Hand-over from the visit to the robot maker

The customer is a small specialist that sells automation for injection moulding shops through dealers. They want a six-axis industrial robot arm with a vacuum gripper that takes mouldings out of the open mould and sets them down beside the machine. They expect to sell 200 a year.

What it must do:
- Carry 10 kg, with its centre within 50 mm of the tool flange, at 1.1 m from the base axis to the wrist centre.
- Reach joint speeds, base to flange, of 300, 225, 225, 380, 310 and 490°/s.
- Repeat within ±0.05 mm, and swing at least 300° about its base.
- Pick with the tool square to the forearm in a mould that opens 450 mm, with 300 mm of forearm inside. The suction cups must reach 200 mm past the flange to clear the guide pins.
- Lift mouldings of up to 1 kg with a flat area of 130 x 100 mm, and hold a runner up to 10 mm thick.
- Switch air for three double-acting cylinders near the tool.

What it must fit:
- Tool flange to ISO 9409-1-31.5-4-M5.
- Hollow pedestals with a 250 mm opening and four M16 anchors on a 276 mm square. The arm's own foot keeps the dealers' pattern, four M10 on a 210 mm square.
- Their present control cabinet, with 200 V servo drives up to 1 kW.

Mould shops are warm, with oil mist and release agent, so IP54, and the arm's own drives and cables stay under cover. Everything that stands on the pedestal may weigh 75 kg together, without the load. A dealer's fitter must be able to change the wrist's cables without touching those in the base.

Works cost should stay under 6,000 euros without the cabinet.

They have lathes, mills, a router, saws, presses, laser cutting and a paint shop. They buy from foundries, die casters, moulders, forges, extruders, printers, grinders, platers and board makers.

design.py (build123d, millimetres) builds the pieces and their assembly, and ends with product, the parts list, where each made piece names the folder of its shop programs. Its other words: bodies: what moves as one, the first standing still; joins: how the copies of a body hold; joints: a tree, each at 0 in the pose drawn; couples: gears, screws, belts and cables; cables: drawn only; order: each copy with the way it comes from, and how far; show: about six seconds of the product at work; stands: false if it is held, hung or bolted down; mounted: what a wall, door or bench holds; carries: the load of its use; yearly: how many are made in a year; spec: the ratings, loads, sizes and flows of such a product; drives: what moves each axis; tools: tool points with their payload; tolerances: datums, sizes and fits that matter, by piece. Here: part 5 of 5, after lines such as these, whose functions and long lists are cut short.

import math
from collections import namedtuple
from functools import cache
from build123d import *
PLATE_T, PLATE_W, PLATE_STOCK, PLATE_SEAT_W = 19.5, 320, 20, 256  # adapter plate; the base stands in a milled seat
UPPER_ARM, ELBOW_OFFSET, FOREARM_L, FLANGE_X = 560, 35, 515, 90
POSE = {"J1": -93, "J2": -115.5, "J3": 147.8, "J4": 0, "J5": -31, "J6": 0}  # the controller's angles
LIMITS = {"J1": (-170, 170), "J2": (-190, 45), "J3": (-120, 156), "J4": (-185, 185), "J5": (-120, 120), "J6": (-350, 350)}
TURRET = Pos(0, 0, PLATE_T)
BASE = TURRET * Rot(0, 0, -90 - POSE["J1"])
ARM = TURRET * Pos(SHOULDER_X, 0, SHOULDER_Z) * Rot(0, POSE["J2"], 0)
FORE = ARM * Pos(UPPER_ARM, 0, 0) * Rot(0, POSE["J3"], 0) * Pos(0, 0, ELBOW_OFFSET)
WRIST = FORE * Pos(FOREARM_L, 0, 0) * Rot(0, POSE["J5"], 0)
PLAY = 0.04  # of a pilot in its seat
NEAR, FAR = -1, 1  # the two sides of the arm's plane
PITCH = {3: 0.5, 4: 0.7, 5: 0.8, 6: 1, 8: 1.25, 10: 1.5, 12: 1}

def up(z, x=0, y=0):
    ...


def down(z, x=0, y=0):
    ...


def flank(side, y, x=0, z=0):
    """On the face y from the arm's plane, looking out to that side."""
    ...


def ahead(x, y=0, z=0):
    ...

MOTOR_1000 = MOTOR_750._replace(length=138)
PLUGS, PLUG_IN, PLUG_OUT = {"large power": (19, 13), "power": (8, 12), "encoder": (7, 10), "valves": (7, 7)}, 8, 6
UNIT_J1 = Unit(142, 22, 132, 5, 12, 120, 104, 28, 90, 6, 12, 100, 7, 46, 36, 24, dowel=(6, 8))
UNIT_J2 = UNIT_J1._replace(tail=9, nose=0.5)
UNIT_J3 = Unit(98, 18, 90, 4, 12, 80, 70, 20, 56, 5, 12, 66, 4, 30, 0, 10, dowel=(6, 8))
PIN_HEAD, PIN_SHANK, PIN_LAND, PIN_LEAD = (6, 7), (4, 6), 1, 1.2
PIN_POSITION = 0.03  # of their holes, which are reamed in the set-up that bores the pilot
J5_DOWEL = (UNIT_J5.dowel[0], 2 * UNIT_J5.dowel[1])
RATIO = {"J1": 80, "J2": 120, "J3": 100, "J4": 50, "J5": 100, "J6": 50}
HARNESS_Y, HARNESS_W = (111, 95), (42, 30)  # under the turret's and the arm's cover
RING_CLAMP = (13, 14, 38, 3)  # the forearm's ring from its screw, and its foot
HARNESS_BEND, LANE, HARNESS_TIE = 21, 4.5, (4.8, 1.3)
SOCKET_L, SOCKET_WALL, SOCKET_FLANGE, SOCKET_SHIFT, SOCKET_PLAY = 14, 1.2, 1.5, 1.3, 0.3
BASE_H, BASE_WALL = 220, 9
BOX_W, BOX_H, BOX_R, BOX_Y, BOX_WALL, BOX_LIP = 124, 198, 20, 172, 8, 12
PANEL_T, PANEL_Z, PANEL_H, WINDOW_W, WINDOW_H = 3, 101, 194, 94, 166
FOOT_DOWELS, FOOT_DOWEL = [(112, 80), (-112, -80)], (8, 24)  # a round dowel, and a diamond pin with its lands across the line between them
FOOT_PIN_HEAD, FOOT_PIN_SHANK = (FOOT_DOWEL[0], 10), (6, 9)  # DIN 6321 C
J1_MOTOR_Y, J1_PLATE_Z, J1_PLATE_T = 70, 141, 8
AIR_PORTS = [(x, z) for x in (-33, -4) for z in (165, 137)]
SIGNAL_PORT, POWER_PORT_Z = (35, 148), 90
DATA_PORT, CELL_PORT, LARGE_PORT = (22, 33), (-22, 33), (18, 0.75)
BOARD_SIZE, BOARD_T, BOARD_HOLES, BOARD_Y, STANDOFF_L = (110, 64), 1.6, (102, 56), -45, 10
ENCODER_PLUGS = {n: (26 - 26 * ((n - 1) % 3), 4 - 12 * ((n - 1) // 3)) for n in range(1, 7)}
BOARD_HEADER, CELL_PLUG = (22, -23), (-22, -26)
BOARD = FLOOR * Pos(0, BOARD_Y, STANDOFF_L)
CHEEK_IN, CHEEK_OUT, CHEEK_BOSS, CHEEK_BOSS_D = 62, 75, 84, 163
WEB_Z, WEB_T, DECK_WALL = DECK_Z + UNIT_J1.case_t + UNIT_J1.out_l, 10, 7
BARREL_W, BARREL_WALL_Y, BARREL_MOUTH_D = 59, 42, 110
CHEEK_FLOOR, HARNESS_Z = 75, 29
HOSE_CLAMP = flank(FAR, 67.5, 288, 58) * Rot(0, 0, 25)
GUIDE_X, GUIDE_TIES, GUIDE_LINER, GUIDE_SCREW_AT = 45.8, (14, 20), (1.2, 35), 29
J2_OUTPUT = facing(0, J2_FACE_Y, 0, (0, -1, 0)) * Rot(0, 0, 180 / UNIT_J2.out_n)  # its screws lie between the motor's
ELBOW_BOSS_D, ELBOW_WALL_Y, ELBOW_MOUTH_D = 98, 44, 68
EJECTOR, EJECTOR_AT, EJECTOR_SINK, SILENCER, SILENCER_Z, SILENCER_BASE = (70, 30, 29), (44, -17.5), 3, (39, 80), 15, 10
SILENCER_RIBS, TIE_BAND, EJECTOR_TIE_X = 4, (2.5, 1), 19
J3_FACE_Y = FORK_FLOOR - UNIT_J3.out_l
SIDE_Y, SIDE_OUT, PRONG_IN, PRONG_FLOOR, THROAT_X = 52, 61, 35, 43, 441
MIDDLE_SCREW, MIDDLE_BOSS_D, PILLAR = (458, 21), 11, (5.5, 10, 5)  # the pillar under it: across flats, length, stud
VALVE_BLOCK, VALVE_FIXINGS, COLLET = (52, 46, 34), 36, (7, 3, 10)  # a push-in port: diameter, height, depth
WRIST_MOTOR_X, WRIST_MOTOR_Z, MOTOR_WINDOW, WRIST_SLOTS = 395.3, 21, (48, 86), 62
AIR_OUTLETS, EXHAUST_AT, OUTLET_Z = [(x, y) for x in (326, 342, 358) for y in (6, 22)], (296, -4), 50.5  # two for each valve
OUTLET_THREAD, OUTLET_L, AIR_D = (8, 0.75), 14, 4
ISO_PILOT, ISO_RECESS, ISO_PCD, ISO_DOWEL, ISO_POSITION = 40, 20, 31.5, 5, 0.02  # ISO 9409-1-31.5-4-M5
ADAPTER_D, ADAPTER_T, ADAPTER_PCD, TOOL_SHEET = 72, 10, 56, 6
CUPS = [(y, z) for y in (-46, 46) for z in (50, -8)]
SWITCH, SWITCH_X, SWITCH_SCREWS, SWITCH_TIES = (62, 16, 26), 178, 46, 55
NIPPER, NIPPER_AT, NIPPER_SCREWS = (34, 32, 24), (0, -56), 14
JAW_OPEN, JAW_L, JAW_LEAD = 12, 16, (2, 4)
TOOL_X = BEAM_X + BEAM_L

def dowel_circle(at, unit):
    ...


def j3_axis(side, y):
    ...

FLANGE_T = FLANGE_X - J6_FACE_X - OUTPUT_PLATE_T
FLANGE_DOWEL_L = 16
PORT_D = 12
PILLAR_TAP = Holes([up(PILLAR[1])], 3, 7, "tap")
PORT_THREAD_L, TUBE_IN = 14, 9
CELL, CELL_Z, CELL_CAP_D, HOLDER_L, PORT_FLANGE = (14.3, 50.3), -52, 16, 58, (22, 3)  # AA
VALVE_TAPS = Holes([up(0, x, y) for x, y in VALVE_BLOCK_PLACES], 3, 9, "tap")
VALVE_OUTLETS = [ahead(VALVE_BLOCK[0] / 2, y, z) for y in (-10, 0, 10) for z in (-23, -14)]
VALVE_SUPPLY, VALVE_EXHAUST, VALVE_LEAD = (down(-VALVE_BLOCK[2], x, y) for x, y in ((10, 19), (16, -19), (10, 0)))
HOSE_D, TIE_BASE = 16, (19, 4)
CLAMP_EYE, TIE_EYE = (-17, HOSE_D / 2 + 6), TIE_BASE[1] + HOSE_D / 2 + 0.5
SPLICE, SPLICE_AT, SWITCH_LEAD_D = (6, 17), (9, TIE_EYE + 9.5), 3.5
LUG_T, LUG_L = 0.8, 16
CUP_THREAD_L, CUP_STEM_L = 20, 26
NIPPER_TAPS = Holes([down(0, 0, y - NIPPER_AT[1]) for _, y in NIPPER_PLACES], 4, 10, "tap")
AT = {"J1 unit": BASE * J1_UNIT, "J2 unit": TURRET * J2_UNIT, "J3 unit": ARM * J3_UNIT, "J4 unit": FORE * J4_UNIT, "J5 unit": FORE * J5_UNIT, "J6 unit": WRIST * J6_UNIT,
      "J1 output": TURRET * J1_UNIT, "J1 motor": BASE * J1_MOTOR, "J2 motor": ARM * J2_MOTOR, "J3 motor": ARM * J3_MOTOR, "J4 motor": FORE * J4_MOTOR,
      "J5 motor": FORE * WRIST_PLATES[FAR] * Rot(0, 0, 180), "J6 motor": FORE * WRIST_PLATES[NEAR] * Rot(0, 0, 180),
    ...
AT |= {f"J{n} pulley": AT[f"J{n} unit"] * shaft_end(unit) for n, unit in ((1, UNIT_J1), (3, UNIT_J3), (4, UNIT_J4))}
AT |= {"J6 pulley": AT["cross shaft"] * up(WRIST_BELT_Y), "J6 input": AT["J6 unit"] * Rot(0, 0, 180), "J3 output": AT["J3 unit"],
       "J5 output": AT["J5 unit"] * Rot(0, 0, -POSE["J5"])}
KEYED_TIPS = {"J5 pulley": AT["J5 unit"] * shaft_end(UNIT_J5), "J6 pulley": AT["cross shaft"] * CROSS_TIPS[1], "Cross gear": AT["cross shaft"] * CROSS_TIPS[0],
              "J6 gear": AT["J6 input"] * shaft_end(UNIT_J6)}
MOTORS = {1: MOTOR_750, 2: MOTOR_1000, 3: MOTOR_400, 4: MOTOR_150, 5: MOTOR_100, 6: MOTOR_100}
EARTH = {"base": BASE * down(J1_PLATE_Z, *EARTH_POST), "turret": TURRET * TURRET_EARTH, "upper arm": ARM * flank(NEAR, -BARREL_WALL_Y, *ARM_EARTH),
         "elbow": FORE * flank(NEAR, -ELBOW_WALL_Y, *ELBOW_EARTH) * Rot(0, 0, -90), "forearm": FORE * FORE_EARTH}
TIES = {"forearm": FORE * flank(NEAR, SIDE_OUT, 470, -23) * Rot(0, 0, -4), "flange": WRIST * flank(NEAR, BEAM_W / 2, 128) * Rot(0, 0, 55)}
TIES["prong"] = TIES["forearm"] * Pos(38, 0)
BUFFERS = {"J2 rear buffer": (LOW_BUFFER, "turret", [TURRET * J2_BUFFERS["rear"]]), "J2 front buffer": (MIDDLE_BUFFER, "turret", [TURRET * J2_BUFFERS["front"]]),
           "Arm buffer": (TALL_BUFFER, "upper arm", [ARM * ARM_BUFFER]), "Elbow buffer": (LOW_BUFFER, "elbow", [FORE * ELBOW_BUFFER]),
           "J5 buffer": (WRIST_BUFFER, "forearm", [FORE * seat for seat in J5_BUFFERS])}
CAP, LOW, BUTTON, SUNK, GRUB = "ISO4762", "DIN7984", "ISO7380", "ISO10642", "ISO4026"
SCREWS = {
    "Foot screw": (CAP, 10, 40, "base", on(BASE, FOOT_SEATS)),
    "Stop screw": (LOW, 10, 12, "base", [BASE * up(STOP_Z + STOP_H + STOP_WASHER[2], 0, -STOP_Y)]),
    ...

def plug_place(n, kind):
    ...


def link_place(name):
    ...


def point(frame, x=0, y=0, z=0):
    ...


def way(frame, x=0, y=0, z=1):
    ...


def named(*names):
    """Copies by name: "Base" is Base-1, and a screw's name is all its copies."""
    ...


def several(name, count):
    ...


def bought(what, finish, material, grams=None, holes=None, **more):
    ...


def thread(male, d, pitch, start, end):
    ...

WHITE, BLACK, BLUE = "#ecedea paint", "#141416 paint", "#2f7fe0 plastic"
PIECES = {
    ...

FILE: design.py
    "Cover pillar": bought(f"hexagon pillar M3 x {PILLAR[1]}, male and female", "nickel", "brass",
                           threads=thread(True, 3, PITCH[3], [0, 0, 0], [0, 0, -PILLAR[2]]) + thread(False, 3, PITCH[3], [0, 0, PILLAR[1]], [0, 0, PILLAR[1] - PILLAR_TAP.depth])),
    "Power connector": bought("power inlet for the controller's supply cable: heavy-duty connector, size 10B, two modules of 3 x 40 A and 4 x 10 A, one of 12 x 10 A, and earth",
                              "#b4b4b0 paint", "aluminium", 210),
    "Power plug": bought("keyed and latched motor plug, 6 poles at 5.7 mm, 600 V 23 A, for phases, earth and brake", "black plastic", "PA6", 8),
    **{f"{name} {half}": bought(f"keyed and latched {kind}, {poles}", finish, "PA6", grams) for half, kind in (("plug", "plug"), ("socket", "snap-in panel socket"))
       for name, poles, finish, grams in (("Wrist power", "6 poles at 3 mm, 600 V 8.5 A, for phases, earth and brake", "black plastic", 3),
                                          ("Encoder", "7 poles and screen at 2 mm, 30 V 1 A", "black plastic", 2), ("Valve", "4 poles at 2 mm, 30 V 1 A", "grey plastic", 1))},
    "Union nut": bought("lock nut M{}x{}".format(*OUTLET_THREAD), "nickel", "brass", threads=thread(False, *OUTLET_THREAD, [0, 0, 3], [0, 0, 0])),
    "Data socket": bought("screened circular panel socket, 24 poles, 30 V 1 A", "nickel", "brass", 28, threads=thread(True, *LARGE_PORT, [0, 0, 0], [0, 0, -PORT_THREAD_L])),
    "Cell holder": bought("sealed panel holder for one AA cell", "black plastic", "PA6", 9,
                          threads=thread(True, *LARGE_PORT, [0, 0, 0], [0, 0, -PORT_THREAD_L]) + thread(False, CELL_CAP_D, 1, [0, 0, PORT_FLANGE[1]], [0, 0, -3])),
    "Cell cap": bought("screw cap with the plus contact of the AA cell holder", "nickel", "brass", 16, threads=thread(True, CELL_CAP_D, 1, [0, 0, PORT_FLANGE[1]], [0, 0, round(CELL_Z + CELL[1], 1)])),
    "Backup cell": {"bought": "CELL AA"},  # lithium thionyl chloride, ER14505, 3.6 V
    "Port nut": bought("lock nut M{}x{}".format(*LARGE_PORT), "nickel", "brass", threads=thread(False, *LARGE_PORT, [0, 0, 3], [0, 0, 0])),
    "Air fitting": bought(f"self-sealing bulkhead push-in union for {AIR_D} mm tube, M12x1", "nickel", "brass", 18, threads=thread(True, PORT_D, 1, [0, 0, 0], [0, 0, -PORT_THREAD_L])),
    "Breather": bought("bulkhead vent with sintered filter, M12x1", "nickel", "brass", 18, threads=thread(True, PORT_D, 1, [0, 0, 0], [0, 0, -PORT_THREAD_L])),
    "Signal socket": bought("M12 panel socket, 8 poles, 30 V 2 A", "nickel", "brass", 20, threads=thread(True, PORT_D, 1, [0, 0, 0], [0, 0, -PORT_THREAD_L])),
    **{name: bought(f"{what} for {AIR_D} mm tube, M8x0.75", "nickel", "brass", 6, threads=thread(True, *OUTLET_THREAD, [0, 0, 0], [0, 0, -7]))
       for name, what in (("Air outlet", "self-sealing bulkhead push-in union"), ("Air union", "bulkhead push-in union"),
                          ("Exhaust vent", "sintered silencer with a bulkhead push-in socket"))},
    "Valve block": bought(f"manifold with three 5/2 solenoid valves, 24 V 1 W each, and push-in ports for {AIR_D} mm tube", "grey plastic", "aluminium", 190, VALVE_TAPS),
    "Vacuum ejector": bought("multi-stage vacuum ejector, 5 bar", "white plastic", "aluminium", 210, threads=thread(False, 20, 1.5, [EJECTOR[0] / 2, 0, SILENCER_Z], [EJECTOR[0] / 2 - 12, 0, SILENCER_Z])),
    "Silencer": bought("exhaust silencer, M20x1.5", "black plastic", "PA6", 55, threads=thread(True, 20, 1.5, [0, 0, 0], [0, 0, -10])),
    "Hose clamp": bought(f"P-clip for {HOSE_D} mm hose", "white plastic", "PA6", 5),
    "Tie mount": bought(f"adhesive mount {TIE_BASE[0]} x {TIE_BASE[0]} with cable tie", "white plastic", "PA6", 2),
    **{f"{size} harness clamp": bought(f"stand-off clamp for a flat harness, {width} mm", "black plastic", "PA6") for size, width in zip(("Tall", "Low"), HARNESS_W)},
    "Elbow harness clamp": bought(f"stand-off clamp for a flat harness, {HARNESS_W[1]} mm, {ELBOW_WALL_Y} high", "black plastic", "PA6"),
    "Forearm harness clamp": bought("stand-off clamp for a round harness, 16 mm", "black plastic", "PA6"),
    **{name: bought(f"cable tie {TIE_BAND[0]} x 200", "white plastic", "PA6", flexible=True) for name in ("Ejector tie", "Switch tie")},
    "Butt splice": bought("insulated crimp splice, 0.5 to 1.5 mm2", "#d8344c plastic", "PA6", 1),
    "Guide tie": bought(f"heat-stabilised cable tie {HARNESS_TIE[0]} x 200", "black plastic", "PA6", flexible=True),
    "Earth lug": bought("ring terminal M4, 2.5 to 6 mm2", "tin", "copper"),
    "Vacuum switch": bought("digital vacuum switch, 24 V 40 mA", BLUE, "PBT", 35),
    "Cup stem": bought("suction cup holder, M10", "nickel", "brass", 26, threads=thread(True, 10, 1.5, [0, 0, 0], [0, 0, -CUP_THREAD_L])),
    "Suction cup": bought("bellows suction cup, 22 mm", "#d8d8d4 rubber", "silicone"),
    "Sprue gripper": bought("sprue gripper with pneumatic cylinder, 10 mm bore, 12 mm stroke, spring return", "aluminium", "aluminium", 50, NIPPER_TAPS),
    "Sprue jaw": bought("sprue gripper with pneumatic cylinder, 10 mm bore, 12 mm stroke, spring return", "steel", "steel", 10),
    "Standoff": {"bought": f"STANDOFF M3x{STANDOFF_L}"}, "Panel nut": {"bought": "ISO4035 M12x1"}, "Cup nut": {"bought": "ISO4035 M10"},
    "Connector nut": {"bought": "ISO4032 M4"}, "Stop washer": {"bought": "ISO7089 M10"}, "Swivel washer": {"bought": "ISO7089 M6"}, "Swivel wave washer": {"bought": "DIN137 M6"},
    "Cheek dowel": {"bought": "ISO2338 6x16"}, "Flange dowel": {"bought": f"ISO2338 {ISO_DOWEL}x{FLANGE_DOWEL_L}"}, "Foot dowel": {"bought": "ISO2338 {}x{}".format(*FOOT_DOWEL)},
    **{name: bought("diamond locating pin DIN 6321 C, hardened, head {} g6 x {}, shank {} n6 x {}".format(*sizes), "steel", "steel")
       for name, sizes in {**dict.fromkeys(("J1 dowel", "J2 dowel", "J3 dowel", "Cheek diamond pin"), PIN_HEAD + PIN_SHANK), "Foot diamond pin": FOOT_PIN_HEAD + FOOT_PIN_SHANK}.items()},
    "J5 dowel": {"bought": "ISO2338 {}x{}".format(*J5_DOWEL)},
    **{name: bought(f"low-head socket screw DIN 7984, M{size} x {length}", "zinc steel", "steel", threads=thread(True, size, PITCH[size], [0, 0, 0], [0, 0, -length]))
       if standard == LOW else {"bought": f"{standard} M{size}x{length}", "finish": "zinc steel"} for name, (standard, size, length, _, _) in SCREWS.items()},
}

# Socket and plug, the lower row first
LINK_ROWS = [{"Valve socket-1": "Valve plug-1", **{f"Encoder socket-{k}": f"Encoder plug-{k + 6}" for k in (1, 2, 3)}},
             {f"Wrist power socket-{k}": f"Wrist power plug-{k + 3}" for k in (1, 2, 3)}]
LINK_PAIRS = LINK_ROWS[0] | LINK_ROWS[1]
BODIES = {
    "base": [],
    "turret": named("Turret", "J1 flexspline", "Large O-ring-1", "J1 cable tube", "Turret lid", "Turret gasket near", "Turret gasket far", "Turret cover near",
                    "Turret cover far", "J2 seal", "J2 flexspline", "J2 bearing outer ring", "Bearing retainer", "Tall harness clamp-2", "J1 wear sleeve"),
    "upper arm": named("Upper arm", "J2 circular spline", "Large O-ring-2", "J2 stator", "J2 trunnion", "J2 bearing inner ring", "Arm cheek", "Cheek dowel", "Cheek diamond pin",
                       *several("Arm gasket", 2), "Arm cover near", "Arm cover far", "Hose clamp", "J3 seal", "J3 circular spline", "J3 stator", "J3 motor plate", "J3 belt",
                       "J3 bearing outer ring", "Low harness clamp", "J2 cable guide", *several("Guide tie", 2), "Connector holder", "Air union", "Union nut",
                       *LINK_PAIRS, *LINK_PAIRS.values()),
    "elbow": named("Elbow housing", "J3 flexspline", "J3 O-ring", "J3 trunnion", "J3 bearing inner ring", "Cap gasket", "Elbow cap", "J4 circular spline", "J4 stator",
                   "J4 motor plate", "J4 belt", "Swivel washer", "Swivel wave washer", "J4 O-ring", "Elbow harness clamp"),
    "forearm": named("Forearm", "J4 flexspline", "Forearm harness clamp", "Exhaust vent", "J4 cable tube", "Valve plate", "Valve block", *several("Wrist stator", 2), "J5 input cover",
                     "J5 input bearing outer ring", "J5 circular spline", "Support cap", "J5 bearing outer ring", "Tie mount-1", "Tie mount-3", *several("Air outlet", len(AIR_OUTLETS)),
                     *(copy for name in ("Valve gasket", "Belt gasket", "Valve cover", "Belt cover", "Wrist motor plate", "Wrist belt", "Cover pillar") for copy in several(name, 2))),
    "wrist": named("Wrist housing", "J5 flexspline", "Wrist trunnion", "J5 bearing inner ring", *several("Cross bearing outer ring", 2), "J6 circular spline"),
    "flange": named("Tool flange", "J6 output plate", "J6 flexspline", "Flange dowel", "Gripper adapter", "Beam foot", "Beam", "Vacuum switch", "Tool plate", "Sprue gripper", "Tie mount-2",
                    *several("Cup stem", 4), *several("Suction cup", 4), *several("Cup nut", 4), *several("Switch tie", 2), *several("Butt splice", 2)),
    "jaw": named("Sprue jaw"),
    "ejector": named("Swivel plate", "Vacuum ejector", "Silencer", "Ejector tie"),
    "J1 input": named("J1 wave generator", "J1 pulley"), "J1 rotor": named("J1 rotor", "J1 motor pulley"),
    "J2 rotor": named("J2 rotor", "J2 hub", "J2 end washer", "J2 wave generator"),
    "J3 input": named("J3 wave generator", "J3 pulley"), "J3 rotor": named("J3 rotor", "J3 motor pulley"),
    "J4 input": named("J4 wave generator", "J4 pulley"), "J4 rotor": named("J4 rotor", "J4 motor pulley"),
    "J5 input": named("J5 wave generator", "Wrist pulley-1", "Wrist key-1", "End washer-1", "J5 input bearing inner ring", "J5 input spacer"),
    "J5 rotor": named("Wrist rotor-1", "Small motor pulley-1"),
    "J6 input": named("J6 wave generator", "Mitre gear-2", "Gear shim-2", "Wrist key-4", "End washer-4"), "J6 rotor": named("Wrist rotor-2", "Small motor pulley-2"),
    "cross shaft": named("Cross shaft", "Mitre gear-1", "Wrist pulley-2", *several("Cross bearing inner ring", 2), "Gear shim-1", "Cross spacer",
                         "Wrist key-2", "Wrist key-3", "End washer-2", "End washer-3"),
}
for screw_name, (_, _, _, screw_body, _) in SCREWS.items():
    BODIES[screw_body] += named(screw_name)
for lug, lug_body in zip(several("Earth lug", len(EARTH)), EARTH):
    BODIES[lug_body].append(lug)
for buffer_name, (_, buffer_body, buffer_seats) in BUFFERS.items():
    BODIES[buffer_body] += several(buffer_name, len(buffer_seats))

LINKS = ["base", "turret", "upper arm", "elbow", "forearm", "wrist", "flange"]
MOTOR_LINKS = {1: "base", 2: "upper arm", 3: "upper arm", 4: "elbow", 5: "forearm", 6: "forearm"}
STATORS = dict(zip(MOTORS, [*named("J1 stator", "J2 stator", "J3 stator", "J4 stator"), *several("Wrist stator", 2)]))
DOWELLED = {1: "Turret-1", 2: "Upper arm-1", 3: "Elbow housing-1", 5: "J5 flexspline-1"}  # what each pair is pressed into


def plugs(n):
    return f"Power plug-{n}" if n < 4 else f"Wrist power plug-{n - 3}", f"Encoder plug-{n}"


for axis_number, motor_link in MOTOR_LINKS.items():
    BODIES[motor_link] += plugs(axis_number)
    BODIES[LINKS[axis_number]] += several(f"J{axis_number} dowel", 2 * (axis_number in DOWELLED))
AXES = {1: [0, 0, 1], 2: [0, 1, 0], 3: [0, 1, 0], 4: way(FORE, 1, 0, 0), 5: [0, 1, 0], 6: way(WRIST, 1, 0, 0)}


def from_pose(joint, limits):
    return [round(end - POSE[joint], 1) for end in limits[joint]]


def hinge(name, carrier, moves, at, axis, **more):
    return {"name": name, "type": "hinge", "on": carrier, "moves": moves, "at": point(at), "axis": axis, **more}


# The ranges are those of the bare arm, which works in a fenced cell. The ejector, which the user adds, would meet the arm's cheek at J3 = -64,
# and the outside hose allows half a turn of J4 and J6: while these are fitted, the controller is set to the soft limits
SOFT_LIMITS = {"J3": (-55, 156), "J4": (-90, 90), "J6": (-90, 90)}
JOINTS = [
    *(hinge(f"J{n}", LINKS[n - 1], LINKS[n], AT[f"J{n} unit"], AXES[n], range=from_pose(f"J{n}", LIMITS),
            **({"soft_limits": from_pose(f"J{n}", SOFT_LIMITS)} if f"J{n}" in SOFT_LIMITS else {})) for n in range(1, 7)),
    *(hinge(f"J{n} input", LINKS[n - 1], f"J{n} input", AT[f"J{n} unit"], AXES[n]) for n in (1, 3, 4, 5, 6)),
    *(hinge(f"J{n} rotor", carrier, f"J{n} rotor", AT[f"J{n} motor"], AXES[n if n < 6 else 5]) for n, carrier in MOTOR_LINKS.items()),
    hinge("cross shaft", "wrist", "cross shaft", AT["wrist trunnion"], AXES[5]),
    hinge("ejector swivel", "elbow", "ejector", AT["swivel"], way(AT["swivel"]), holds_by=["Swivel washer-1", "Swivel plate-1"]),  # aimed by hand, then clamped by its screw
    {"name": "sprue jaw", "type": "slide", "on": "flange", "moves": "jaw", "at": point(AT["tool face"], *NIPPER_AT, NIPPER[0] - JAW_L - 2), "axis": way(AT["tool face"], -1, 0, 0), "range": [0, JAW_OPEN]},
]

COUPLES = [
    *({"follows": f"J{n} input", "drive": f"J{n}", "ratio": -RATIO[f"J{n}"], "between": named(f"J{n} wave generator", f"J{n} flexspline"), "unit": True} for n in (1, 3, 4, 5, 6)),
    {"follows": "J2 rotor", "drive": "J2", "ratio": RATIO["J2"], "between": named("J2 wave generator", "J2 flexspline"), "unit": True},
    {"follows": "cross shaft", "drive": "J6 input", "ratio": 1, "between": ["Mitre gear-1", "Mitre gear-2"]},
    *({"follows": f"J{n} rotor", "drive": drive, "between": named(small, large), "belt": belt} for n, drive, small, large, belt in (
        (1, "J1 input", "J1 motor pulley", "J1 pulley", "J1 belt-1"), (3, "J3 input", "J3 motor pulley", "J3 pulley", "J3 belt-1"),
        (4, "J4 input", "J4 motor pulley", "J4 pulley", "J4 belt-1"), (5, "J5 input", "Small motor pulley-1", "Wrist pulley-1", "Wrist belt-1"),
        (6, "cross shaft", "Small motor pulley-2", "Wrist pulley-2", "Wrist belt-2"))),
]

# Rated: motor torque x ratio x 0.7 to 0.75, or the reducer's limit for average torque if that is less. Peak: the reducer's limit for starts and stops.
# J4's sealed hollow shaft takes 0.36 N m to turn: (0.48 x 44/24 x 0.97 - 0.36) x 50 x 0.85 = 21 N m.
DRIVES = [
    {"joint": "J1", "by": named("J1 stator", "J1 rotor"), "rated": 179, "peak": 395, "speed": 300, "brake": True},
    {"joint": "J2", "by": named("J2 stator", "J2 rotor"), "rated": 281, "peak": 459, "speed": 225, "brake": True},
    {"joint": "J3", "by": named("J3 stator", "J3 rotor"), "rated": 119, "peak": 204, "speed": 225, "brake": True},
    {"joint": "J4", "by": named("J4 stator", "J4 rotor"), "rated": 20, "peak": 56, "speed": 380, "brake": True},
    {"joint": "J5", "by": ["Wrist stator-1", "Wrist rotor-1"], "rated": 25, "peak": 56, "speed": 310, "brake": True},
    {"joint": "J6", "by": ["Wrist stator-2", "Wrist rotor-2"], "rated": 9, "peak": 23, "speed": 490, "brake": True, "with": "J5"},
    {"joint": "sprue jaw", "by": named("Sprue gripper", "Sprue jaw"), "rated": 30, "peak": 35, "speed": 100},
]


def put(frame, travel, *names, back=False):
    """Pieces that come in along the z axis of a place."""
    return {"put": [copy for name in names for copy in ([name] if name[0] == "@" else named(name))], "from": way(frame, 0, 0, -1 if back else 1), "travel": travel}


def start(*names):
    return {"put": named(*names)}


def drive(name):
    """Screws of one name, in one step for each direction."""
    _, _, length, _, seats = SCREWS[name]
    ways = {}
    for copy, seat in zip(named(name), seats):
        ways.setdefault(tuple(round(v, 4) + 0.0 for v in way(seat)), []).append(copy)
    return [{"put": copies, "from": list(direction), "travel": length + 10} for direction, copies in ways.items()]


def group(name, *steps):
    return {"group": name, "steps": [step for entry in steps for step in (entry if isinstance(entry, list) else [entry])]}


def unit_parts(n):
    return start(f"J{n} circular spline", f"J{n} flexspline", f"J{n} wave generator")


def motor_group(n, stator, rotor, small_pulley, motor_plate):
    at = AT[f"J{n} motor"]
    return group(f"J{n} motor", start(stator, rotor), put(at, 40, small_pulley), drive(f"J{n} set screw"), put(at, 45, motor_plate), drive(f"J{n} motor screw"))


def press_dowels(n):
    return put(AT[f"J{n} output"], 15, *several(f"J{n} dowel", 2), back=not DOWELLED[n].startswith(f"J{n}"))


def plug_in(n, *way_out):
    return {"put": list(plugs(n)), "path": [way(plug_place(n, "power"), 0, 0, PLUG_IN + 2), *way_out]}


def clamp_hub(name, hub):
    """A hub goes on to its shoulder, its key is slid in, and the end screw clamps it."""
    k, tip = list(KEYED_TIPS).index(name) + 1, KEYED_TIPS[name]
    return [put(tip, 20, hub), put(tip, 12, f"Wrist key-{k}"), put(tip, 10, f"End washer-{k}"), *drive(f"{name} screw")]


def screw_in(name):
    return put(BUFFERS[name][2][0], 10, *several(name, len(BUFFERS[name][2])))


def wound(belt):
    # Where both pulleys lie open, the belt is slipped over them with the motor slid in, and then tensioned by the slots
    return {"put": [belt], "in_place": "wound"}


UP, TO_NEAR, TO_FAR, ALONG, TOOL_WAY = up(0), flank(NEAR, 0), flank(FAR, 0), FORE * ahead(0), WRIST * ahead(0)
# The harness is drawn through each link as that link goes on, before the lid, the cheek or a cover closes it, and is plugged in at each motor.
# Its leads pass the tubes with their contacts crimped on and sleeved; the contacts click into their housings afterwards.
# The J1 and J4 belts are laid on the reducer's pulley first, and the motor's pulley enters them.
# Bottom plate, turret lid, arm cheek, wrist trunnion, the J5 cover and output, and the J6 case go on liquid sealant. The mitre gears' backlash is checked through the grease port,
# set to 0.1 by their shims, and their chamber takes 15 cm3 of gear grease
ORDER = group(
    "robot",
    start("Base"),
    group("J1 reducer", unit_parts(1), put(AT["J1 pulley"], 30, "J1 pulley"), drive("J1 pulley screw"), put(UP, 10, "Large O-ring-1")),
    put(UP, 90, "@J1 reducer"), drive("J1 case screw"), put(UP, 190, "J1 belt", back=True),
    motor_group(1, "J1 stator", "J1 rotor", "J1 motor pulley", "J1 motor plate"),
    put(UP, 190, "@J1 motor", back=True), drive("J1 plate screw"), plug_in(1),
    put(UP, 150, "Tall harness clamp-1", "Earth lug-1", back=True), drive("Base clamp screw"), drive("Base earth screw"),
    group("plate", start("Adapter plate"), put(UP, 20, "Foot dowel", "Foot diamond pin")), put(UP, 30, "@plate", back=True), put(UP, BASE_H + 30, "Foot screw"),
    put(UP, 30, "J1 seal"),
    group("turret", start("Turret"), press_dowels(1), put(UP, 20, "J1 wear sleeve", back=True), screw_in("J2 rear buffer"), screw_in("J2 front buffer")),
    put(UP, 40, "@turret"), drive("J1 output screw"),
    put(UP, 380, "J1 cable tube"), drive("J1 tube screw"), put(UP, 240, "Turret lid"), drive("Lid screw"),
    put(UP, 50, "Stop sleeve"), put(UP, 35, "Stop buffer"), put(UP, 20, "Stop washer"), drive("Stop screw"),
    put(TO_FAR, 40, "J2 seal"), group("upper arm", start("Upper arm"), press_dowels(2)),
    {"put": ["@upper arm"], "path": [way(TO_NEAR, 0, 0, 2), way(UP, 0, 0, 220)]}, screw_in("Arm buffer"),  # lowered close to the near cheek, so that its pins pass the far one
    group("J2 reducer", unit_parts(2), put(AT["J2 unit"], 35, "J2 hub"), drive("J2 hub screw"), put(AT["J2 unit"], 15, "Large O-ring-2")),
    put(TO_FAR, 100, "@J2 reducer"), drive("J2 case screw"), drive("J2 output screw"), put(TO_NEAR, 140, "Earth lug-3"), drive("Arm earth screw"),
    put(TO_NEAR, 100, "J2 trunnion"), drive("J2 trunnion screw"),
    group("J2 bearing", start("Bearing retainer"), put(TO_NEAR, 25, "J2 bearing inner ring", "J2 bearing outer ring")),
    put(TO_NEAR, 80, "@J2 bearing"), drive("Retainer screw"), put(TO_NEAR, 220, "J2 stator", "J2 rotor"), drive("J2 motor screw"), plug_in(2),
    put(TO_NEAR, 70, "J2 cable guide"), drive("Guide screw"), [{"put": [copy], "in_place": "tied"} for copy in several("Guide tie", 2)],
    put(TO_FAR, 50, "J2 end washer"), drive("J2 end screw"),
    put(TO_FAR, 40, "J3 seal"), group("elbow", start("Elbow housing"), press_dowels(3)), put(TO_NEAR, 140, "@elbow"),
    group("J3 reducer", unit_parts(3), put(AT["J3 pulley"], 20, "J3 pulley"), drive("J3 pulley screw"), put(AT["J3 unit"], 10, "J3 O-ring")),
    put(TO_FAR, 60, "@J3 reducer"), drive("J3 case screw"), drive("J3 output screw"), put(TO_NEAR, 110, "Earth lug-4"), drive("Elbow earth screw"),
    put(TO_NEAR, 30, "J3 trunnion"), drive("J3 trunnion screw"), put(TO_NEAR, 30, "J3 bearing inner ring", "J3 bearing outer ring"),
    motor_group(3, "J3 stator", "J3 rotor", "J3 motor pulley", "J3 motor plate"),
    put(TO_FAR, 140, "@J3 motor"), drive("J3 plate screw"), wound("J3 belt-1"), plug_in(3, way(ARM, -30, 0, -16), way(ARM, 0, -60, 0)),  # through the hand hole
    put(TO_NEAR, 30, "Cheek dowel", "Cheek diamond pin"), put(TO_NEAR, 40, "Arm cheek"), drive("Cheek screw"),
    group("forearm",
          start("Forearm"), screw_in("J5 buffer"), put(TOOL_WAY, 120, "Wrist housing"),
          group("J5 reducer", unit_parts(5), press_dowels(5),
                group("J5 cover", start("J5 input cover"), put(TO_NEAR, 15, "J5 input bearing inner ring", "J5 input bearing outer ring")),
                put(TO_FAR, 25, "@J5 cover"), drive("J5 case screw"), put(TO_FAR, 20, "J5 input spacer"), clamp_hub("J5 pulley", "Wrist pulley-1")),
          put(TO_FAR, 60, "@J5 reducer"), drive("Input cover screw"), drive("J5 output screw"),
          group("cross drive",
                start("Wrist trunnion"), put(TO_FAR, 30, "Cross bearing inner ring-2", "Cross bearing outer ring-2"), put(TO_FAR, 50, "Cross shaft"),
                put(TO_FAR, 30, "Cross bearing inner ring-1", "Cross bearing outer ring-1"), put(TO_FAR, 20, "Gear shim-1"), clamp_hub("Cross gear", "Mitre gear-1")),
          put(TO_NEAR, 60, "@cross drive"), drive("Wrist trunnion screw"), put(TO_NEAR, 35, "J5 bearing inner ring", "J5 bearing outer ring"),
          put(TO_NEAR, 35, "Support cap"), drive("Support cap screw"),
          put(TO_NEAR, 20, "Cross spacer"), clamp_hub("J6 pulley", "Wrist pulley-2"),
          group("J6 reducer", unit_parts(6), put(TOOL_WAY, 20, "Gear shim-2", back=True), clamp_hub("J6 gear", "Mitre gear-2")),
          put(TOOL_WAY, 90, "@J6 reducer"), drive("J6 case screw"), drive("Grease plug"),
          put(TOOL_WAY, 15, "J6 output plate"), drive("J6 output screw"),
          group("tool flange", start("Tool flange"), put(TOOL_WAY, 15, "Flange dowel")), put(TOOL_WAY, 15, "@tool flange"), drive("Flange screw"),
          motor_group(5, "Wrist stator-1", "Wrist rotor-1", "Small motor pulley-1", "Wrist motor plate-1"), put(TO_FAR, 120, "@J5 motor"),
          motor_group(6, "Wrist stator-2", "Wrist rotor-2", "Small motor pulley-2", "Wrist motor plate-2"), put(TO_NEAR, 120, "@J6 motor"),
          drive("Wrist plate screw"), wound("Wrist belt-1"), wound("Wrist belt-2"), plug_in(5), plug_in(6), put(TO_NEAR, 20, "Cover pillar-1"), put(TO_FAR, 20, "Cover pillar-2"),
          put(FORE, 20, *several("Air outlet", len(AIR_OUTLETS)), "Exhaust vent"),
          group("valves", start("Valve block"), put(TO_FAR, 10, "Valve plate"), drive("Valve screw")),
          put(TO_FAR, 50, "@valves"), drive("Valve plate screw"),
          put(TO_NEAR, 60, "Forearm harness clamp"), drive("Forearm clamp screw"), put(TO_NEAR, 20, "Earth lug-5"), drive("Forearm earth screw"),
          group("J4 reducer", unit_parts(4), put(AT["J4 pulley"], 20, "J4 pulley"), drive("J4 pulley screw"), put(AT["J4 unit"], 35, "J4 O-ring"),
                put(ALONG, 75, "J4 cable tube"), drive("J4 tube screw")),
          put(ALONG, 30, "@J4 reducer", back=True), drive("J4 case screw")),
    put(ALONG, 70, "@forearm"), drive("J4 output screw"), put(ALONG, 130, "J4 belt", back=True),
    motor_group(4, "J4 stator", "J4 rotor", "J4 motor pulley", "J4 motor plate"),
    put(ALONG, 130, "@J4 motor", back=True), drive("J4 plate screw"),
    {"put": named("Elbow harness clamp"), "path": [way(FORE, 0, -8, 0), way(FORE, -80, 0, 0)]}, drive("Elbow clamp screw"), plug_in(4),
    group("bottom", start("Bottom plate"), put(UP, 15, *several("Standoff", 4), back=True), put(UP, 10, "Feedback board"), drive("Board screw")),
    put(UP, 50, "@bottom", back=True), drive("Bottom plate screw"),
    group("panel", start("Connector plate"), put(AT["panel"], 25, *several("Air fitting", 3), "Breather", "Signal socket"), put(AT["panel"], 20, *several("Panel nut", 5), back=True),
          put(AT["panel"], 70, "Data socket", "Cell holder"), put(AT["panel"], 60, *several("Port nut", 2), back=True),
          put(AT["panel"], 30, "Power connector"), drive("Connector screw"), put(AT["panel"], 20, *several("Connector nut", 4), back=True)),
    put(AT["panel"], 10, "Panel gasket"), put(AT["panel"], 70, "@panel"), drive("Panel screw"), put(AT["panel"], 70, "Backup cell"), put(AT["panel"], 15, "Cell cap"),
    put(TO_NEAR, 70, "Tall harness clamp-2", "Low harness clamp", "Earth lug-2"),
    group("connectors", start("Connector holder"), put(AT["air union"], 20, "Air union"), put(AT["air union"], 20, "Union nut", back=True),
          [put(AT["air union"], 20, *row) for row in LINK_ROWS]),

    put(TO_NEAR, 40, "@connectors"), drive("Holder screw"), [{"put": list(row.values()), "path": [way(ARM, 2 * PLUG_IN, 0, 0), way(ARM, 0, -45, 0)]} for row in LINK_ROWS],
    drive("Turret clamp screw"), drive("Arm clamp screw"), drive("Turret earth screw"),
    put(TO_NEAR, 70, "Turret gasket near", "Arm gasket-1", "Valve gasket-1", "Belt gasket-1"), put(TO_FAR, 70, "Turret gasket far", "Arm gasket-2", "Valve gasket-2", "Belt gasket-2"),
    put(TO_NEAR, 70, "Turret cover near", "Arm cover near", "Valve cover-1", "Belt cover-1"), put(TO_FAR, 70, "Turret cover far", "Arm cover far", "Valve cover-2", "Belt cover-2"),
    drive("Turret cover screw"), drive("Arm cover screw"), drive("Side cover screw"),
    put(ALONG, 20, "Cap gasket", back=True), put(ALONG, 20, "Elbow cap", back=True), drive("Cap screw"),
    screw_in("Elbow buffer"), put(FORE, 20, "Swivel plate"), put(FORE, 20, "Swivel washer"), put(FORE, 20, "Swivel wave washer"), drive("Swivel screw"),
    put(FORE, 20, "Vacuum ejector"), drive("Ejector screw"),
    put(AT["ejector"] * ahead(0), 20, "Silencer"), put(TO_FAR, 25, "Hose clamp"), drive("Hose clamp screw"),
    put(TOOL_WAY, 15, "Gripper adapter"), drive("Adapter screw"),
    group("beam", start("Beam"), put(TOOL_WAY, 10, "Beam foot", back=True), drive("Beam screw")),
    put(TOOL_WAY, 15, "@beam"), drive("Beam foot screw"), put(TO_NEAR, 15, "Vacuum switch"), drive("Switch screw"),
    group("tool", start("Tool plate"), put(TOOL_WAY, 30, *several("Cup stem", 4)), put(TOOL_WAY, 25, *several("Cup nut", 4), back=True),
          put(TOOL_WAY, 15, *several("Suction cup", 4)), put(TOOL_WAY, 15, "Sprue gripper", "Sprue jaw"), drive("Sprue gripper screw")),
    put(TOOL_WAY, 30, "@tool"), drive("Tool plate screw"), put(TO_NEAR, 25, *several("Tie mount", len(TIES))), put(TO_NEAR, 15, *several("Butt splice", 2)),
    {"put": named("Ejector tie", *several("Switch tie", 2)), "in_place": "tied"},
)["steps"]

# ---------------------------------------------------------------- harness
POWER_D = {1: 5.5, 2: 5.5, 3: 5, 4: 4, 5: 4, 6: 4}
SIGNAL_D, EARTH_D, DATA_D = 3.5, 3.5, 8
FRAMES = {"base": BASE, "turret": TURRET, "upper arm": ARM, "elbow": FORE, "forearm": FORE, "flange": WRIST}


def stations(body, *places, frame=None):
    return [(body, ((frame or FRAMES[body]) * Pos(*place)).position) for place in places]


def alongside(route, across, u, v):
    """The route of one strand of a bundle: u across the bundle, v through it."""
    legs = [(b - a).normalized() for (_, a), (_, b) in zip(route, route[1:])]
    side = (across - legs[0] * across.dot(legs[0])).normalized()
    shift, out = side * u + legs[0].cross(side) * v, []
    for (body, spot), before, after in zip(route, [legs[0], *legs], [*legs, legs[-1]]):
        mitre = (before + after).normalized()
        out.append((body, spot + shift - before * (shift.dot(mitre) / before.dot(mitre))))
        shift -= mitre * 2 * shift.dot(mitre)
        shift -= after * shift.dot(after)
    return out


def cable(d, finish, route, bend=HARNESS_BEND):
    """A cable along a route, with each corner rounded."""
    legs = [b - a for (_, a), (_, b) in zip(route, route[1:])]
    turns = [0, *(math.tan(math.radians(a.get_angle(b)) / 2) + 1e-3 for a, b in zip(legs, legs[1:])), 0]
    radii = [leg.length / (a + b) for leg, a, b in zip(legs, turns, turns[1:])]
    through = [(route[0][0], route[0][1], legs[0])]
    for k in range(1, len(legs)):
        reach = min(bend, radii[k - 1], radii[k]) * turns[k]
        for leg, way_out in ((legs[k - 1], -1), (legs[k], 1)):
            spot = route[k][1] + leg.normalized() * (way_out * reach)
            if (spot - through[-1][1]).length > 4 and (spot - route[-1][1]).length > 4:
                through.append((route[k][0], spot, leg))
    through.append((route[-1][0], route[-1][1], legs[-1]))
    return {"d": d, "finish": finish, "through": [[body, [round(v, 2) for v in spot], [round(v, 4) for v in heading.normalized()]] for body, spot, heading in through]}


def into(body, mouth, end, lead_in):
    """The last straight run into a plug or port, along the z axis of its place."""
    return stations(body, (0, 0, end + lead_in), (0, 0, end), frame=mouth)


def socket(n, kind, lead_in):
    return into(MOTOR_LINKS[n], plug_place(n, kind), PLUG_OUT, lead_in)


TRUNK_Z, J1_LOOP_X, J1_LOOP_Z = J1_PLATE_Z - HARNESS_Y[0] + CHEEK_OUT, -78, 48
BOW_X, BOW_Z, BOW_LEAD_IN = 57, (316, 330, 368), 20
# The slack for J1, from the base's clamp round to the axis: with it, 540 mm of harness share the twist
J1_LOOP = stations("base", (0, -72, TRUNK_Z), (0, -22, TRUNK_Z), (J1_LOOP_X, -22, TRUNK_Z), (J1_LOOP_X, 0, J1_LOOP_Z), (0, 0, J1_LOOP_Z), (0, 0, J1_LOOP_Z + 36))
# The slack for J2, a free bow of 160 mm in a braided sleeve, from the turret's clamp to the guide's ties; it swings to the rear as the arm leans forward
J2_BOW = (stations("turret", *((x, -HARNESS_Y[0], z) for x, z in zip((0, BOW_X, BOW_X), BOW_Z)))
          + stations("upper arm", (-BOW_LEAD_IN, -HARNESS_Y[0], 0)))
# The trunk: out of the J1 tube, under the turret's near cover, past the J2 motor, up the arm, under its near cover by the in-line connectors,
# through the J3 trunnion, and in a loop under the elbow's cap to the elbow's clamp.
TRUNK = (stations("turret", (0, 0, 236), (0, 0, 264), (0, -HARNESS_Y[0], 268)) + J2_BOW
         + stations("upper arm", (GUIDE_X, -HARNESS_Y[0], 0), (GUIDE_X, -20, 0), (95, -20, 0),
                    *((x, -y, HARNESS_Z) for x, y in ((160, 20), (315, 20), (358, 48), (388, 48))),
                    *((x, -HARNESS_Y[1], HARNESS_Z) for x in (410, 474, 500)), (530, -HARNESS_Y[1], 0), (UPPER_ARM, -HARNESS_Y[1], 0))
         + stations("elbow", (0, -33, -ELBOW_OFFSET), (-72, -33, -30), (-72, 0, 0), (8, 0, 0)))
EARTH_BRANCH, J2_BRANCH, J3_BRANCH, LINK_BREAK = 2, 7, 11, 14
# The slack for J4, a loose coil from the tube to the forearm's clamp
COIL_X, COIL_R, COIL_TURNS, COIL_STEPS = (120, 246), 36, 2.5, 20
COIL_END_Y = RING_CLAMP[2] - SIDE_Y
J4_COIL = stations("elbow", (38, 0, 0)) + stations("forearm", *(
    (COIL_X[0] + (COIL_X[1] - COIL_X[0]) * t, COIL_END_Y * t * t + r * math.cos(a), r * math.sin(a))
    for t, r, a in ((k / COIL_STEPS, COIL_R * math.sin(math.pi * k / COIL_STEPS), math.pi * COIL_TURNS * (1 - math.cos(math.pi * k / COIL_STEPS))) for k in range(COIL_STEPS + 1))),
    (268, COIL_END_Y, 0))
LANES = {"J2 power": (-2.8, -7.5), "J2 encoder": (2.3, -6.3), "J2 earth": (6.5, -6.5), "J3 power": (2 * LANE, -2.5), "J3 encoder": (2 * LANE, 2.3), "earth": (LANE / 2, 5.8),
         **{name: (LANE * (k // 2 - 2), LANE * (k % 2 - 0.5))
            for k, name in enumerate(("J4 power", "J4 encoder", "J5 power", "J5 encoder", "J6 power", "J6 encoder", "air", "valves"))}}


def lane(name):
    return alongside(TRUNK, Vector(1, 0, 0), *LANES[name])


def strand(name, count=LINK_BREAK):
    """From the base's clamp; the harness is laid without twist at the middle of J1's range."""
    loop, (u, v) = alongside(J1_LOOP, Plane(BASE).x_dir, *LANES[name]), LANES[name]
    twist = (math.atan2(loop[-1][1].Y, loop[-1][1].X) - math.atan2(v, u)) % math.tau
    turning = [(Vector(u, v, z).rotate(Axis.Z, math.degrees(twist) * share)) for z, share in ((120, 0.75), (160, 0.5), (200, 0.25))]
    return loop + stations("turret", *turning) + lane(name)[:count]


def onward(name):
    """From the arm's clamp to the elbow's."""
    u, v = LANES[name]
    return lane(name)[LINK_BREAK + 1:-1] + stations("elbow", (-12, v, -u), (8, v, -u))


def to_link(name):
    """From the base's clamp to the back of an in-line socket."""
    mouth, end = (AT["air union"], OUTLET_L - TUBE_IN) if name == "air" else (link_place(name), SOCKET_L)
    return strand(name) + into("upper arm", mouth * down(0), end, 31 - end)


def off_link(name):
    """From an in-line plug to the elbow's clamp."""
    mouth, end = (AT["air union"], 7 - TUBE_IN) if name == "air" else (link_place(name), PLUG_OUT)
    return into("upper arm", mouth, end, 14 - end)[::-1] + onward(name)


def through_j4(k=None):
    """Along the J4 tube and round the coil, on lane k of six or in their middle."""
    return alongside(J4_COIL, Vector(0, 1, 0), *((0, 0) if k is None else (4.9 * f(math.radians(60 * k)) for f in (math.cos, math.sin))))


def from_connector(k, z):
    x = 10 * k - 25
    return stations("base", (x, -BOX_Y + 12, POWER_PORT_Z + z), (x, -125, POWER_PORT_Z + z))


def from_board(place, height):
    return stations("base", (*place, BOARD_T), (*place, height), frame=BASE * BOARD)


def from_panel(port, depth=PORT_THREAD_L, lead_in=27):
    x, z = port
    return into("base", AT["panel face"] * down(0, x, z - PANEL_Z), depth, lead_in)[::-1]


def from_lug(body):
    """Straight out of a link's earth lug."""
    return stations(body, (0, LUG_L, 2), (0, LUG_L + 13, 2), frame=EARTH[body])


def to_motor(n, kind):
    """From the base; the leads of J4, J5 and J6 end at the in-line connectors."""
    name, v = f"J{n} {kind}", {"power": -1, "encoder": 1}[kind] * MOTORS[n].frame / 8
    if n == 1:
        return stations("base", (52 + v, -34, 62), (52 + v, v / 2, 18)) + socket(1, kind, 24 - v / 2)
    if n == 2:
        u, y = LANES[name][0], HARNESS_Y[0] - LANES[name][1]
        return (strand(name, J2_BRANCH) + stations("upper arm", (60, -y, u), *((x, -y, math.copysign(38, v)) for x in (60, 38)))
                + socket(2, kind, y + BARREL_WALL_Y - MOTOR_1000.length - PLUG_OUT))
    if n == 3:
        return strand(name, J3_BRANCH) + stations("upper arm", (290, -11, 20 + v / 2)) + socket(3, kind, 18)
    return to_link(name)


def from_link(n, kind):
    name, v = f"J{n} {kind}", {"power": -1, "encoder": 1}[kind] * MOTORS[n].frame / 8
    if n == 4:
        return off_link(name) + stations("elbow", (30, LANES[name][1], 9), (30, 35, 12 + v), (-50 - v, 35, -12)) + socket(4, kind, 15)
    side = NEAR if n == 5 else FAR
    z = -side * WRIST_MOTOR_Z - side * v
    return off_link(name) + through_j4(2 * n - 10 + (kind == "encoder")) + stations("forearm", (314, -14, z), (340, side * 21, z)) + socket(n, kind, 14)


def valve_port(port, lead_in):
    return into("forearm", AT["valve plate"] * port, COLLET[1] - COLLET[2], COLLET[2] + lead_in)


def under_outlet(place, z):
    return stations("forearm", (*place, z), (*place, OUTLET_Z - OUTLET_L + TUBE_IN))


EJECTOR_IN, EJECTOR_OUT = ((-EJECTOR[0] / 2 - x, 0, EJECTOR[2] / 2) for x in (9, 26)), ((0, EJECTOR[1] / 2 + y, EJECTOR[2] - 9) for y in (9, 26))
HOSE_END = stations("flange", (21, 0, TIE_EYE), frame=TIES["flange"])
HOSE = (stations("base", (120, -270, HOSE_D / 2 - PLATE_T), (20, -255, HOSE_D / 2 - PLATE_T), (-110, -208, 135))
        + stations("turret", (-200, -170, 245), (-243, -105, 365), (-232, -30, 470))
        + stations("upper arm", (244, 66, 138)) + stations("upper arm", (-27, *CLAMP_EYE), (0, *CLAMP_EYE), (32, *CLAMP_EYE), frame=ARM * HOSE_CLAMP)
        + stations("upper arm", (370, 130, 45), (460, 136, 15), (545, 136, -20))
        + stations("elbow", (-14, 120, 66), (-18, 10, 62), (-6, -36, 58), (30, -68, 42), (105, -68, 45))
        + stations("forearm", (160, -70, 30), (222, -73, -4), (300, -73, -14))
        + stations("forearm", (-30, 0, TIE_EYE), frame=TIES["forearm"]) + stations("forearm", (0, 0, TIE_EYE), (14, 0, TIE_EYE), frame=TIES["prong"])
        + stations("flange", (30, -72, -60), (74, -62, -70), (103, -48, -46)) + stations("flange", (-20, 0, TIE_EYE), (0, 0, TIE_EYE), frame=TIES["flange"]) + HOSE_END)
# An earth wire, laced into the harness, is looped from lug to lug on bare metal, so that no motor's link is earthed through a bearing
EARTH_WIRES = [
    from_connector(-0.5, -8) + stations("base", (-48, -96, J1_PLATE_Z - 12)) + from_lug("base")[::-1],
    from_connector(1, -8) + strand("earth", EARTH_BRANCH) + stations("turret", (12, -92, 261), (32, -92, 268)) + from_lug("turret")[::-1],
    from_lug("turret") + stations("turret", (40, -100, 262), (LANES["J2 earth"][0], LANES["J2 earth"][1] - HARNESS_Y[0], 268)) + lane("J2 earth")[EARTH_BRANCH + 1:J2_BRANCH]
    + stations("upper arm", (31, LANES["J2 earth"][1] - HARNESS_Y[0], LANES["J2 earth"][0]), (GUIDE_X, -106, 14), (GUIDE_X, -10, 14)) + from_lug("upper arm")[::-1],
    from_lug("upper arm") + stations("upper arm", (54, 12, 19), (80, -10, 14)) + lane("earth")[J3_BRANCH - 1:LINK_BREAK]
    + stations("upper arm", (402, -82, 10), (418, -82, -16), (448, -82, -16), (466, -88, 26)) + onward("earth")[1:]
    + stations("elbow", (26, 2, -12), (24, 24, -26)) + from_lug("elbow")[::-1],
    from_lug("elbow") + stations("elbow", (17, 28, -28), (-24, 28, -28), (-28, 6, 0), (8, 0, 0)) + through_j4()
    + stations("forearm", (288, COIL_END_Y, 0), (288, -SIDE_Y - 2, 0)) + from_lug("forearm")[::-1],
]

# Supply, from the controller's cabinet through the base's power connector:
#   motors: six inverters on a 320 V DC link, 200 V three-phase and earth, each in its motor's power cable.
#     J1 4.4 A (13 peak) and J2 5.7 A (17) on 1 mm2, through 40 A contacts at the base and 23 A plugs; J3 2.6 A (8) on 0.5 mm2, through 10 A contacts and a 23 A plug;
#     J4 1.6 A (4.8), J5 and J6 1.1 A (3.3) on 0.34 mm2, through 10 A contacts, and 8.5 A in-line connectors and plugs
#   brakes: 24 V, 0.5 A each on J1 and J2, 0.3 A on J3 to J6, each from its drive's brake output, on two more cores of that power cable;
#     at the base they take six 10 A contacts, and two more for their returns
# Through the screened data socket, in twisted pairs, to the feedback board's J7:
#   feedback board: 24 V, 0.2 A; its converter gives 5 V, 1 A for the six encoders (0.1 A each) and the data memory, which is read over differential I2C;
#     the lithium cell in the panel, changed from outside with the supply on, keeps the encoders' turn counts at 3.6 V
#   encoders and winding sensors: one screened cable a motor, from the board's J1 to J6; their RS-485 pairs go on to the drives, and the sensors form one loop
# Besides:
#   stop: the cabinet's and pendant's two-channel buttons take the drives' torque off and drop the brakes; the arm has no button and no fan
#   earth: 2.5 mm2 from the connector to a lug in the base, the same to turret, upper arm, elbow and forearm, and a core to each motor
#   the cabinet holds the breakers, and a fuse for each 24 V rail
# Through the signal socket: 24 V, 0.13 A from the controller's outputs to the three valves.
# One panel fitting feeds the valves with air, two are spare and stay shut; the valves exhaust through the vent on the forearm, and the shells breathe through the breather.
# In the wrapped hose: 5 bar air for ejector and sprue gripper, and 24 V, 40 mA for the vacuum switch, whose signal goes to a controller input.
CABLES = [
    *(cable(POWER_D[n], "orange rubber", from_connector(n - 1, 6) + to_motor(n, "power")) for n in range(1, 7)),
    *(cable(SIGNAL_D, "black rubber", from_board(place, 44 + 2 * n) + stations("base", *[(8 * n - 32, -104, 66), (6 * n - 24, -104, TRUNK_Z)] * (n > 1)) + to_motor(n, "encoder"))
      for n, place in ENCODER_PLUGS.items()),
    *(cable(d, finish, from_link(n, kind)) for n in (4, 5, 6) for kind, d, finish in (("power", POWER_D[n], "orange rubber"), ("encoder", SIGNAL_D, "black rubber"))),
    *(cable(EARTH_D, "green and yellow plastic", route) for route in EARTH_WIRES),
    cable(DATA_D, "grey rubber", from_panel(DATA_PORT, lead_in=10) + stations("base", (DATA_PORT[0], -106, 47)) + from_board(BOARD_HEADER, 34)[::-1], 4 * DATA_D),
    *(cable(1.4, finish, from_panel((CELL_PORT[0] + 4 * side, CELL_PORT[1]), HOLDER_L, 12) + from_board((CELL_PLUG[0] + side, CELL_PLUG[1]), 22)[::-1])
      for side, finish in ((1, "red plastic"), (-1, "black plastic"))),
    cable(AIR_D, BLUE, from_panel(AIR_PORTS[1], PORT_THREAD_L - TUBE_IN, 36) + to_link("air")),
    cable(AIR_D, BLUE, off_link("air") + through_j4(4) + valve_port(VALVE_SUPPLY, 26)),
    cable(SIGNAL_D, "grey rubber", from_panel(SIGNAL_PORT) + to_link("valves")),
    cable(SIGNAL_D, "grey rubber", off_link("valves") + through_j4(5) + into("forearm", AT["valve plate"] * VALVE_LEAD, 0, 26)),
    *(cable(AIR_D, BLUE, valve_port(port, 8)[::-1] + under_outlet(place, 6 - port.position.Y)) for port, place in zip(VALVE_OUTLETS, AIR_OUTLETS)),
    cable(AIR_D, BLUE, valve_port(VALVE_EXHAUST, 2)[::-1] + under_outlet(EXHAUST_AT, -VALVE_EXHAUST.position.Y)),
    cable(HOSE_D, BLUE, HOSE, 400),
    cable(6, BLUE, stations("ejector", *EJECTOR_IN, frame=AT["ejector"]) + stations("elbow", (-17, 50, 64))),
    cable(6, BLUE, stations("ejector", *EJECTOR_OUT, frame=AT["ejector"]) + stations("elbow", (92, -4, 110), (132, -20, 146), (134, -50, 84), (143, -68, 38))),
    *(cable(AIR_D, BLUE, HOSE_END + stations("flange", (160, -10 + y / 8, 30), (215, y / 6, 26), (TOOL_X - 44, y, z + 4), (TOOL_X + TOOL_SHEET - CUP_THREAD_L, y, z)))
      for y, z in CUPS),
    cable(AIR_D, BLUE, stations("flange", (106, -39, -33), (135, -26, -28), (215, -14, -26), (TOOL_X - 30, -34, -48), (TOOL_X + 14, -36, -52), (TOOL_X + 14, -NIPPER[1] / 2, NIPPER_AT[1]))),
    cable(AIR_D, BLUE, HOSE_END + stations("flange", (155, -25, 27), (224, -23, 27), (224, -23, 0), (SWITCH_X + SWITCH[0] / 2, -23, 0))),
    cable(SWITCH_LEAD_D, "black rubber", stations("flange", (-38, 2, SPLICE_AT[1]), (-22, *SPLICE_AT), (42, *SPLICE_AT), frame=TIES["flange"])
          + stations("flange", (172, -25, 38), (172, -25, SWITCH[2] / 2))),
]


def pinned_seat(face, unit):
    """Where a link sits on a reducer's output: datum A is the face and B the pilot."""
    return {"datums": [point(face, unit.out_d / 2 - 1.5), point(face, (unit.out_d + PLAY) / 2, 0, 2)],
            "features": [{"at": point(seat, 0, 0, -2), "size": "H7", "position": PIN_POSITION} for seat in dowel_circle(face, unit)]}


def iso_face(z, pilot_d, pilot_z, hole_z):
    """The dowel hole of an ISO 9409 face at this height: datum A is the face and B the pilot."""
    return {"datums": [[ISO_PCD / 2, 0, z], [pilot_d / 2, 0, pilot_z]], "features": [{"at": [0, ISO_PCD / 2, hole_z], "size": "H7", "position": ISO_POSITION}]}


product = {
    "name": "Six-axis industrial robot arm, 10 kg, 1.1 m, with vacuum gripper",
    "yearly": 200,
    "pieces": PIECES,
    "bodies": BODIES,
    "joins": [*([f"{inner}-1", f"{outer}-1", "press"] for inner, outer in (
        ("J1 seal", "Base"), ("J2 seal", "Turret"), ("J3 seal", "Upper arm"), ("J2 trunnion", "J2 bearing inner ring"),
        ("J3 trunnion", "J3 bearing inner ring"), ("Wrist trunnion", "J5 bearing inner ring"), ("Flange dowel", "Tool flange"), ("Stop sleeve", "Base"))),
        # Retaining compound of a grade that can be parted: these rings find their place along the seat before it sets
        ["J2 bearing outer ring-1", "Bearing retainer-1", "glue"], ["J3 bearing outer ring-1", "Arm cheek-1", "glue"], ["J5 input bearing outer ring-1", "J5 input cover-1", "glue"],
        *([copy, "Wrist trunnion-1", "glue"] for copy in several("Cross bearing outer ring", 2)),
        *([copy, "Upper arm-1", "press"] for copy in named("Cheek dowel", "Cheek diamond pin")),
        *([copy, "Adapter plate-1", "press"] for copy in named("Foot dowel", "Foot diamond pin")), ["J1 wear sleeve-1", "Turret-1", "glue"],
        *([copy, seat, "press"] for n, seat in DOWELLED.items() for copy in several(f"J{n} dowel", 2)),
        *([copy, stator, "snap"] for n, stator in STATORS.items() for copy in plugs(n)),
        *([plug, half, "snap"] for half, plug in LINK_PAIRS.items()), *([half, "Connector holder-1", "snap"] for half in LINK_PAIRS),
        *([copy, "J2 cable guide-1", "tie"] for copy in several("Guide tie", 2)),
        ["Ejector tie-1", "Vacuum ejector-1", "tie"], *([copy, "Beam-1", "tie"] for copy in several("Switch tie", 2)),
        *([copy, "Bottom plate-1", "press"] for copy in several("Standoff", 4)),  # self-clinching
        ["Tie mount-1", "Belt cover-1", "glue"], ["Tie mount-2", "Beam-1", "glue"], ["Tie mount-3", "Belt cover-1", "glue"],
        *([f"Suction cup-{k}", f"Cup stem-{k}", "snap"] for k in range(1, 5))],
    "tolerances": {"Turret": pinned_seat(down(WEB_Z), UNIT_J1), "Upper arm": pinned_seat(J2_OUTPUT * down(0), UNIT_J2),
                   "Elbow housing": pinned_seat(j3_axis(FAR, J3_FACE_Y), UNIT_J3),
                   "Tool flange": iso_face(FLANGE_T, ISO_PILOT - PLAY, FLANGE_T - 2, FLANGE_T - 2), "Gripper adapter": iso_face(0, ISO_PILOT, -2, 2)},
    "joints": JOINTS,
    "couples": COUPLES,
    "drives": DRIVES,
    "tools": [{"on": "Tool flange-1", "at": point(WRIST, FLANGE_X), "payload_kg": 10}],
    "carries": [{"on": ["Tool flange-1"], "newtons": 98}],
    "cables": CABLES,
    "order": ORDER,
    "show": [{"move": {"J2": 28, "J3": -36, "J5": 8}, "seconds": 1.2},
             {"move": {"sprue jaw": JAW_OPEN}, "seconds": 0.3},
             {"move": {"J2": 0, "J3": -8, "J5": 8}, "seconds": 0.9},
             {"move": {"J1": 95, "J2": 50, "J3": -45, "J4": 35, "J5": 85, "J6": 90}, "seconds": 1.8},
             {"move": {"sprue jaw": 0}, "seconds": 0.3},
             {"move": {"J1": 0, "J2": 0, "J3": 0, "J4": 0, "J5": 0, "J6": 0}, "seconds": 1.8}],
    "stands": False,
    "mounted": ["Adapter plate-1"],
    # 55 kg for the arm, 8.5 kg for the adapter plate, and an estimated 2 kg for gripper and ejector
    "spec": {"grams": 65500, "ip": 54, "mates": [["Tool flange-1", "PCD 31.5"], ["Base-1", "holes 210"]],
             "flows": [{"of": "air", "bar": 0.8, "in": point(AT["tool face"], *CUPS[0], CUP_STEM_L + 12), "out": point(AT["tool face"], *CUPS[0], 1 - CUP_THREAD_L), "bore": 2.5}]},
}
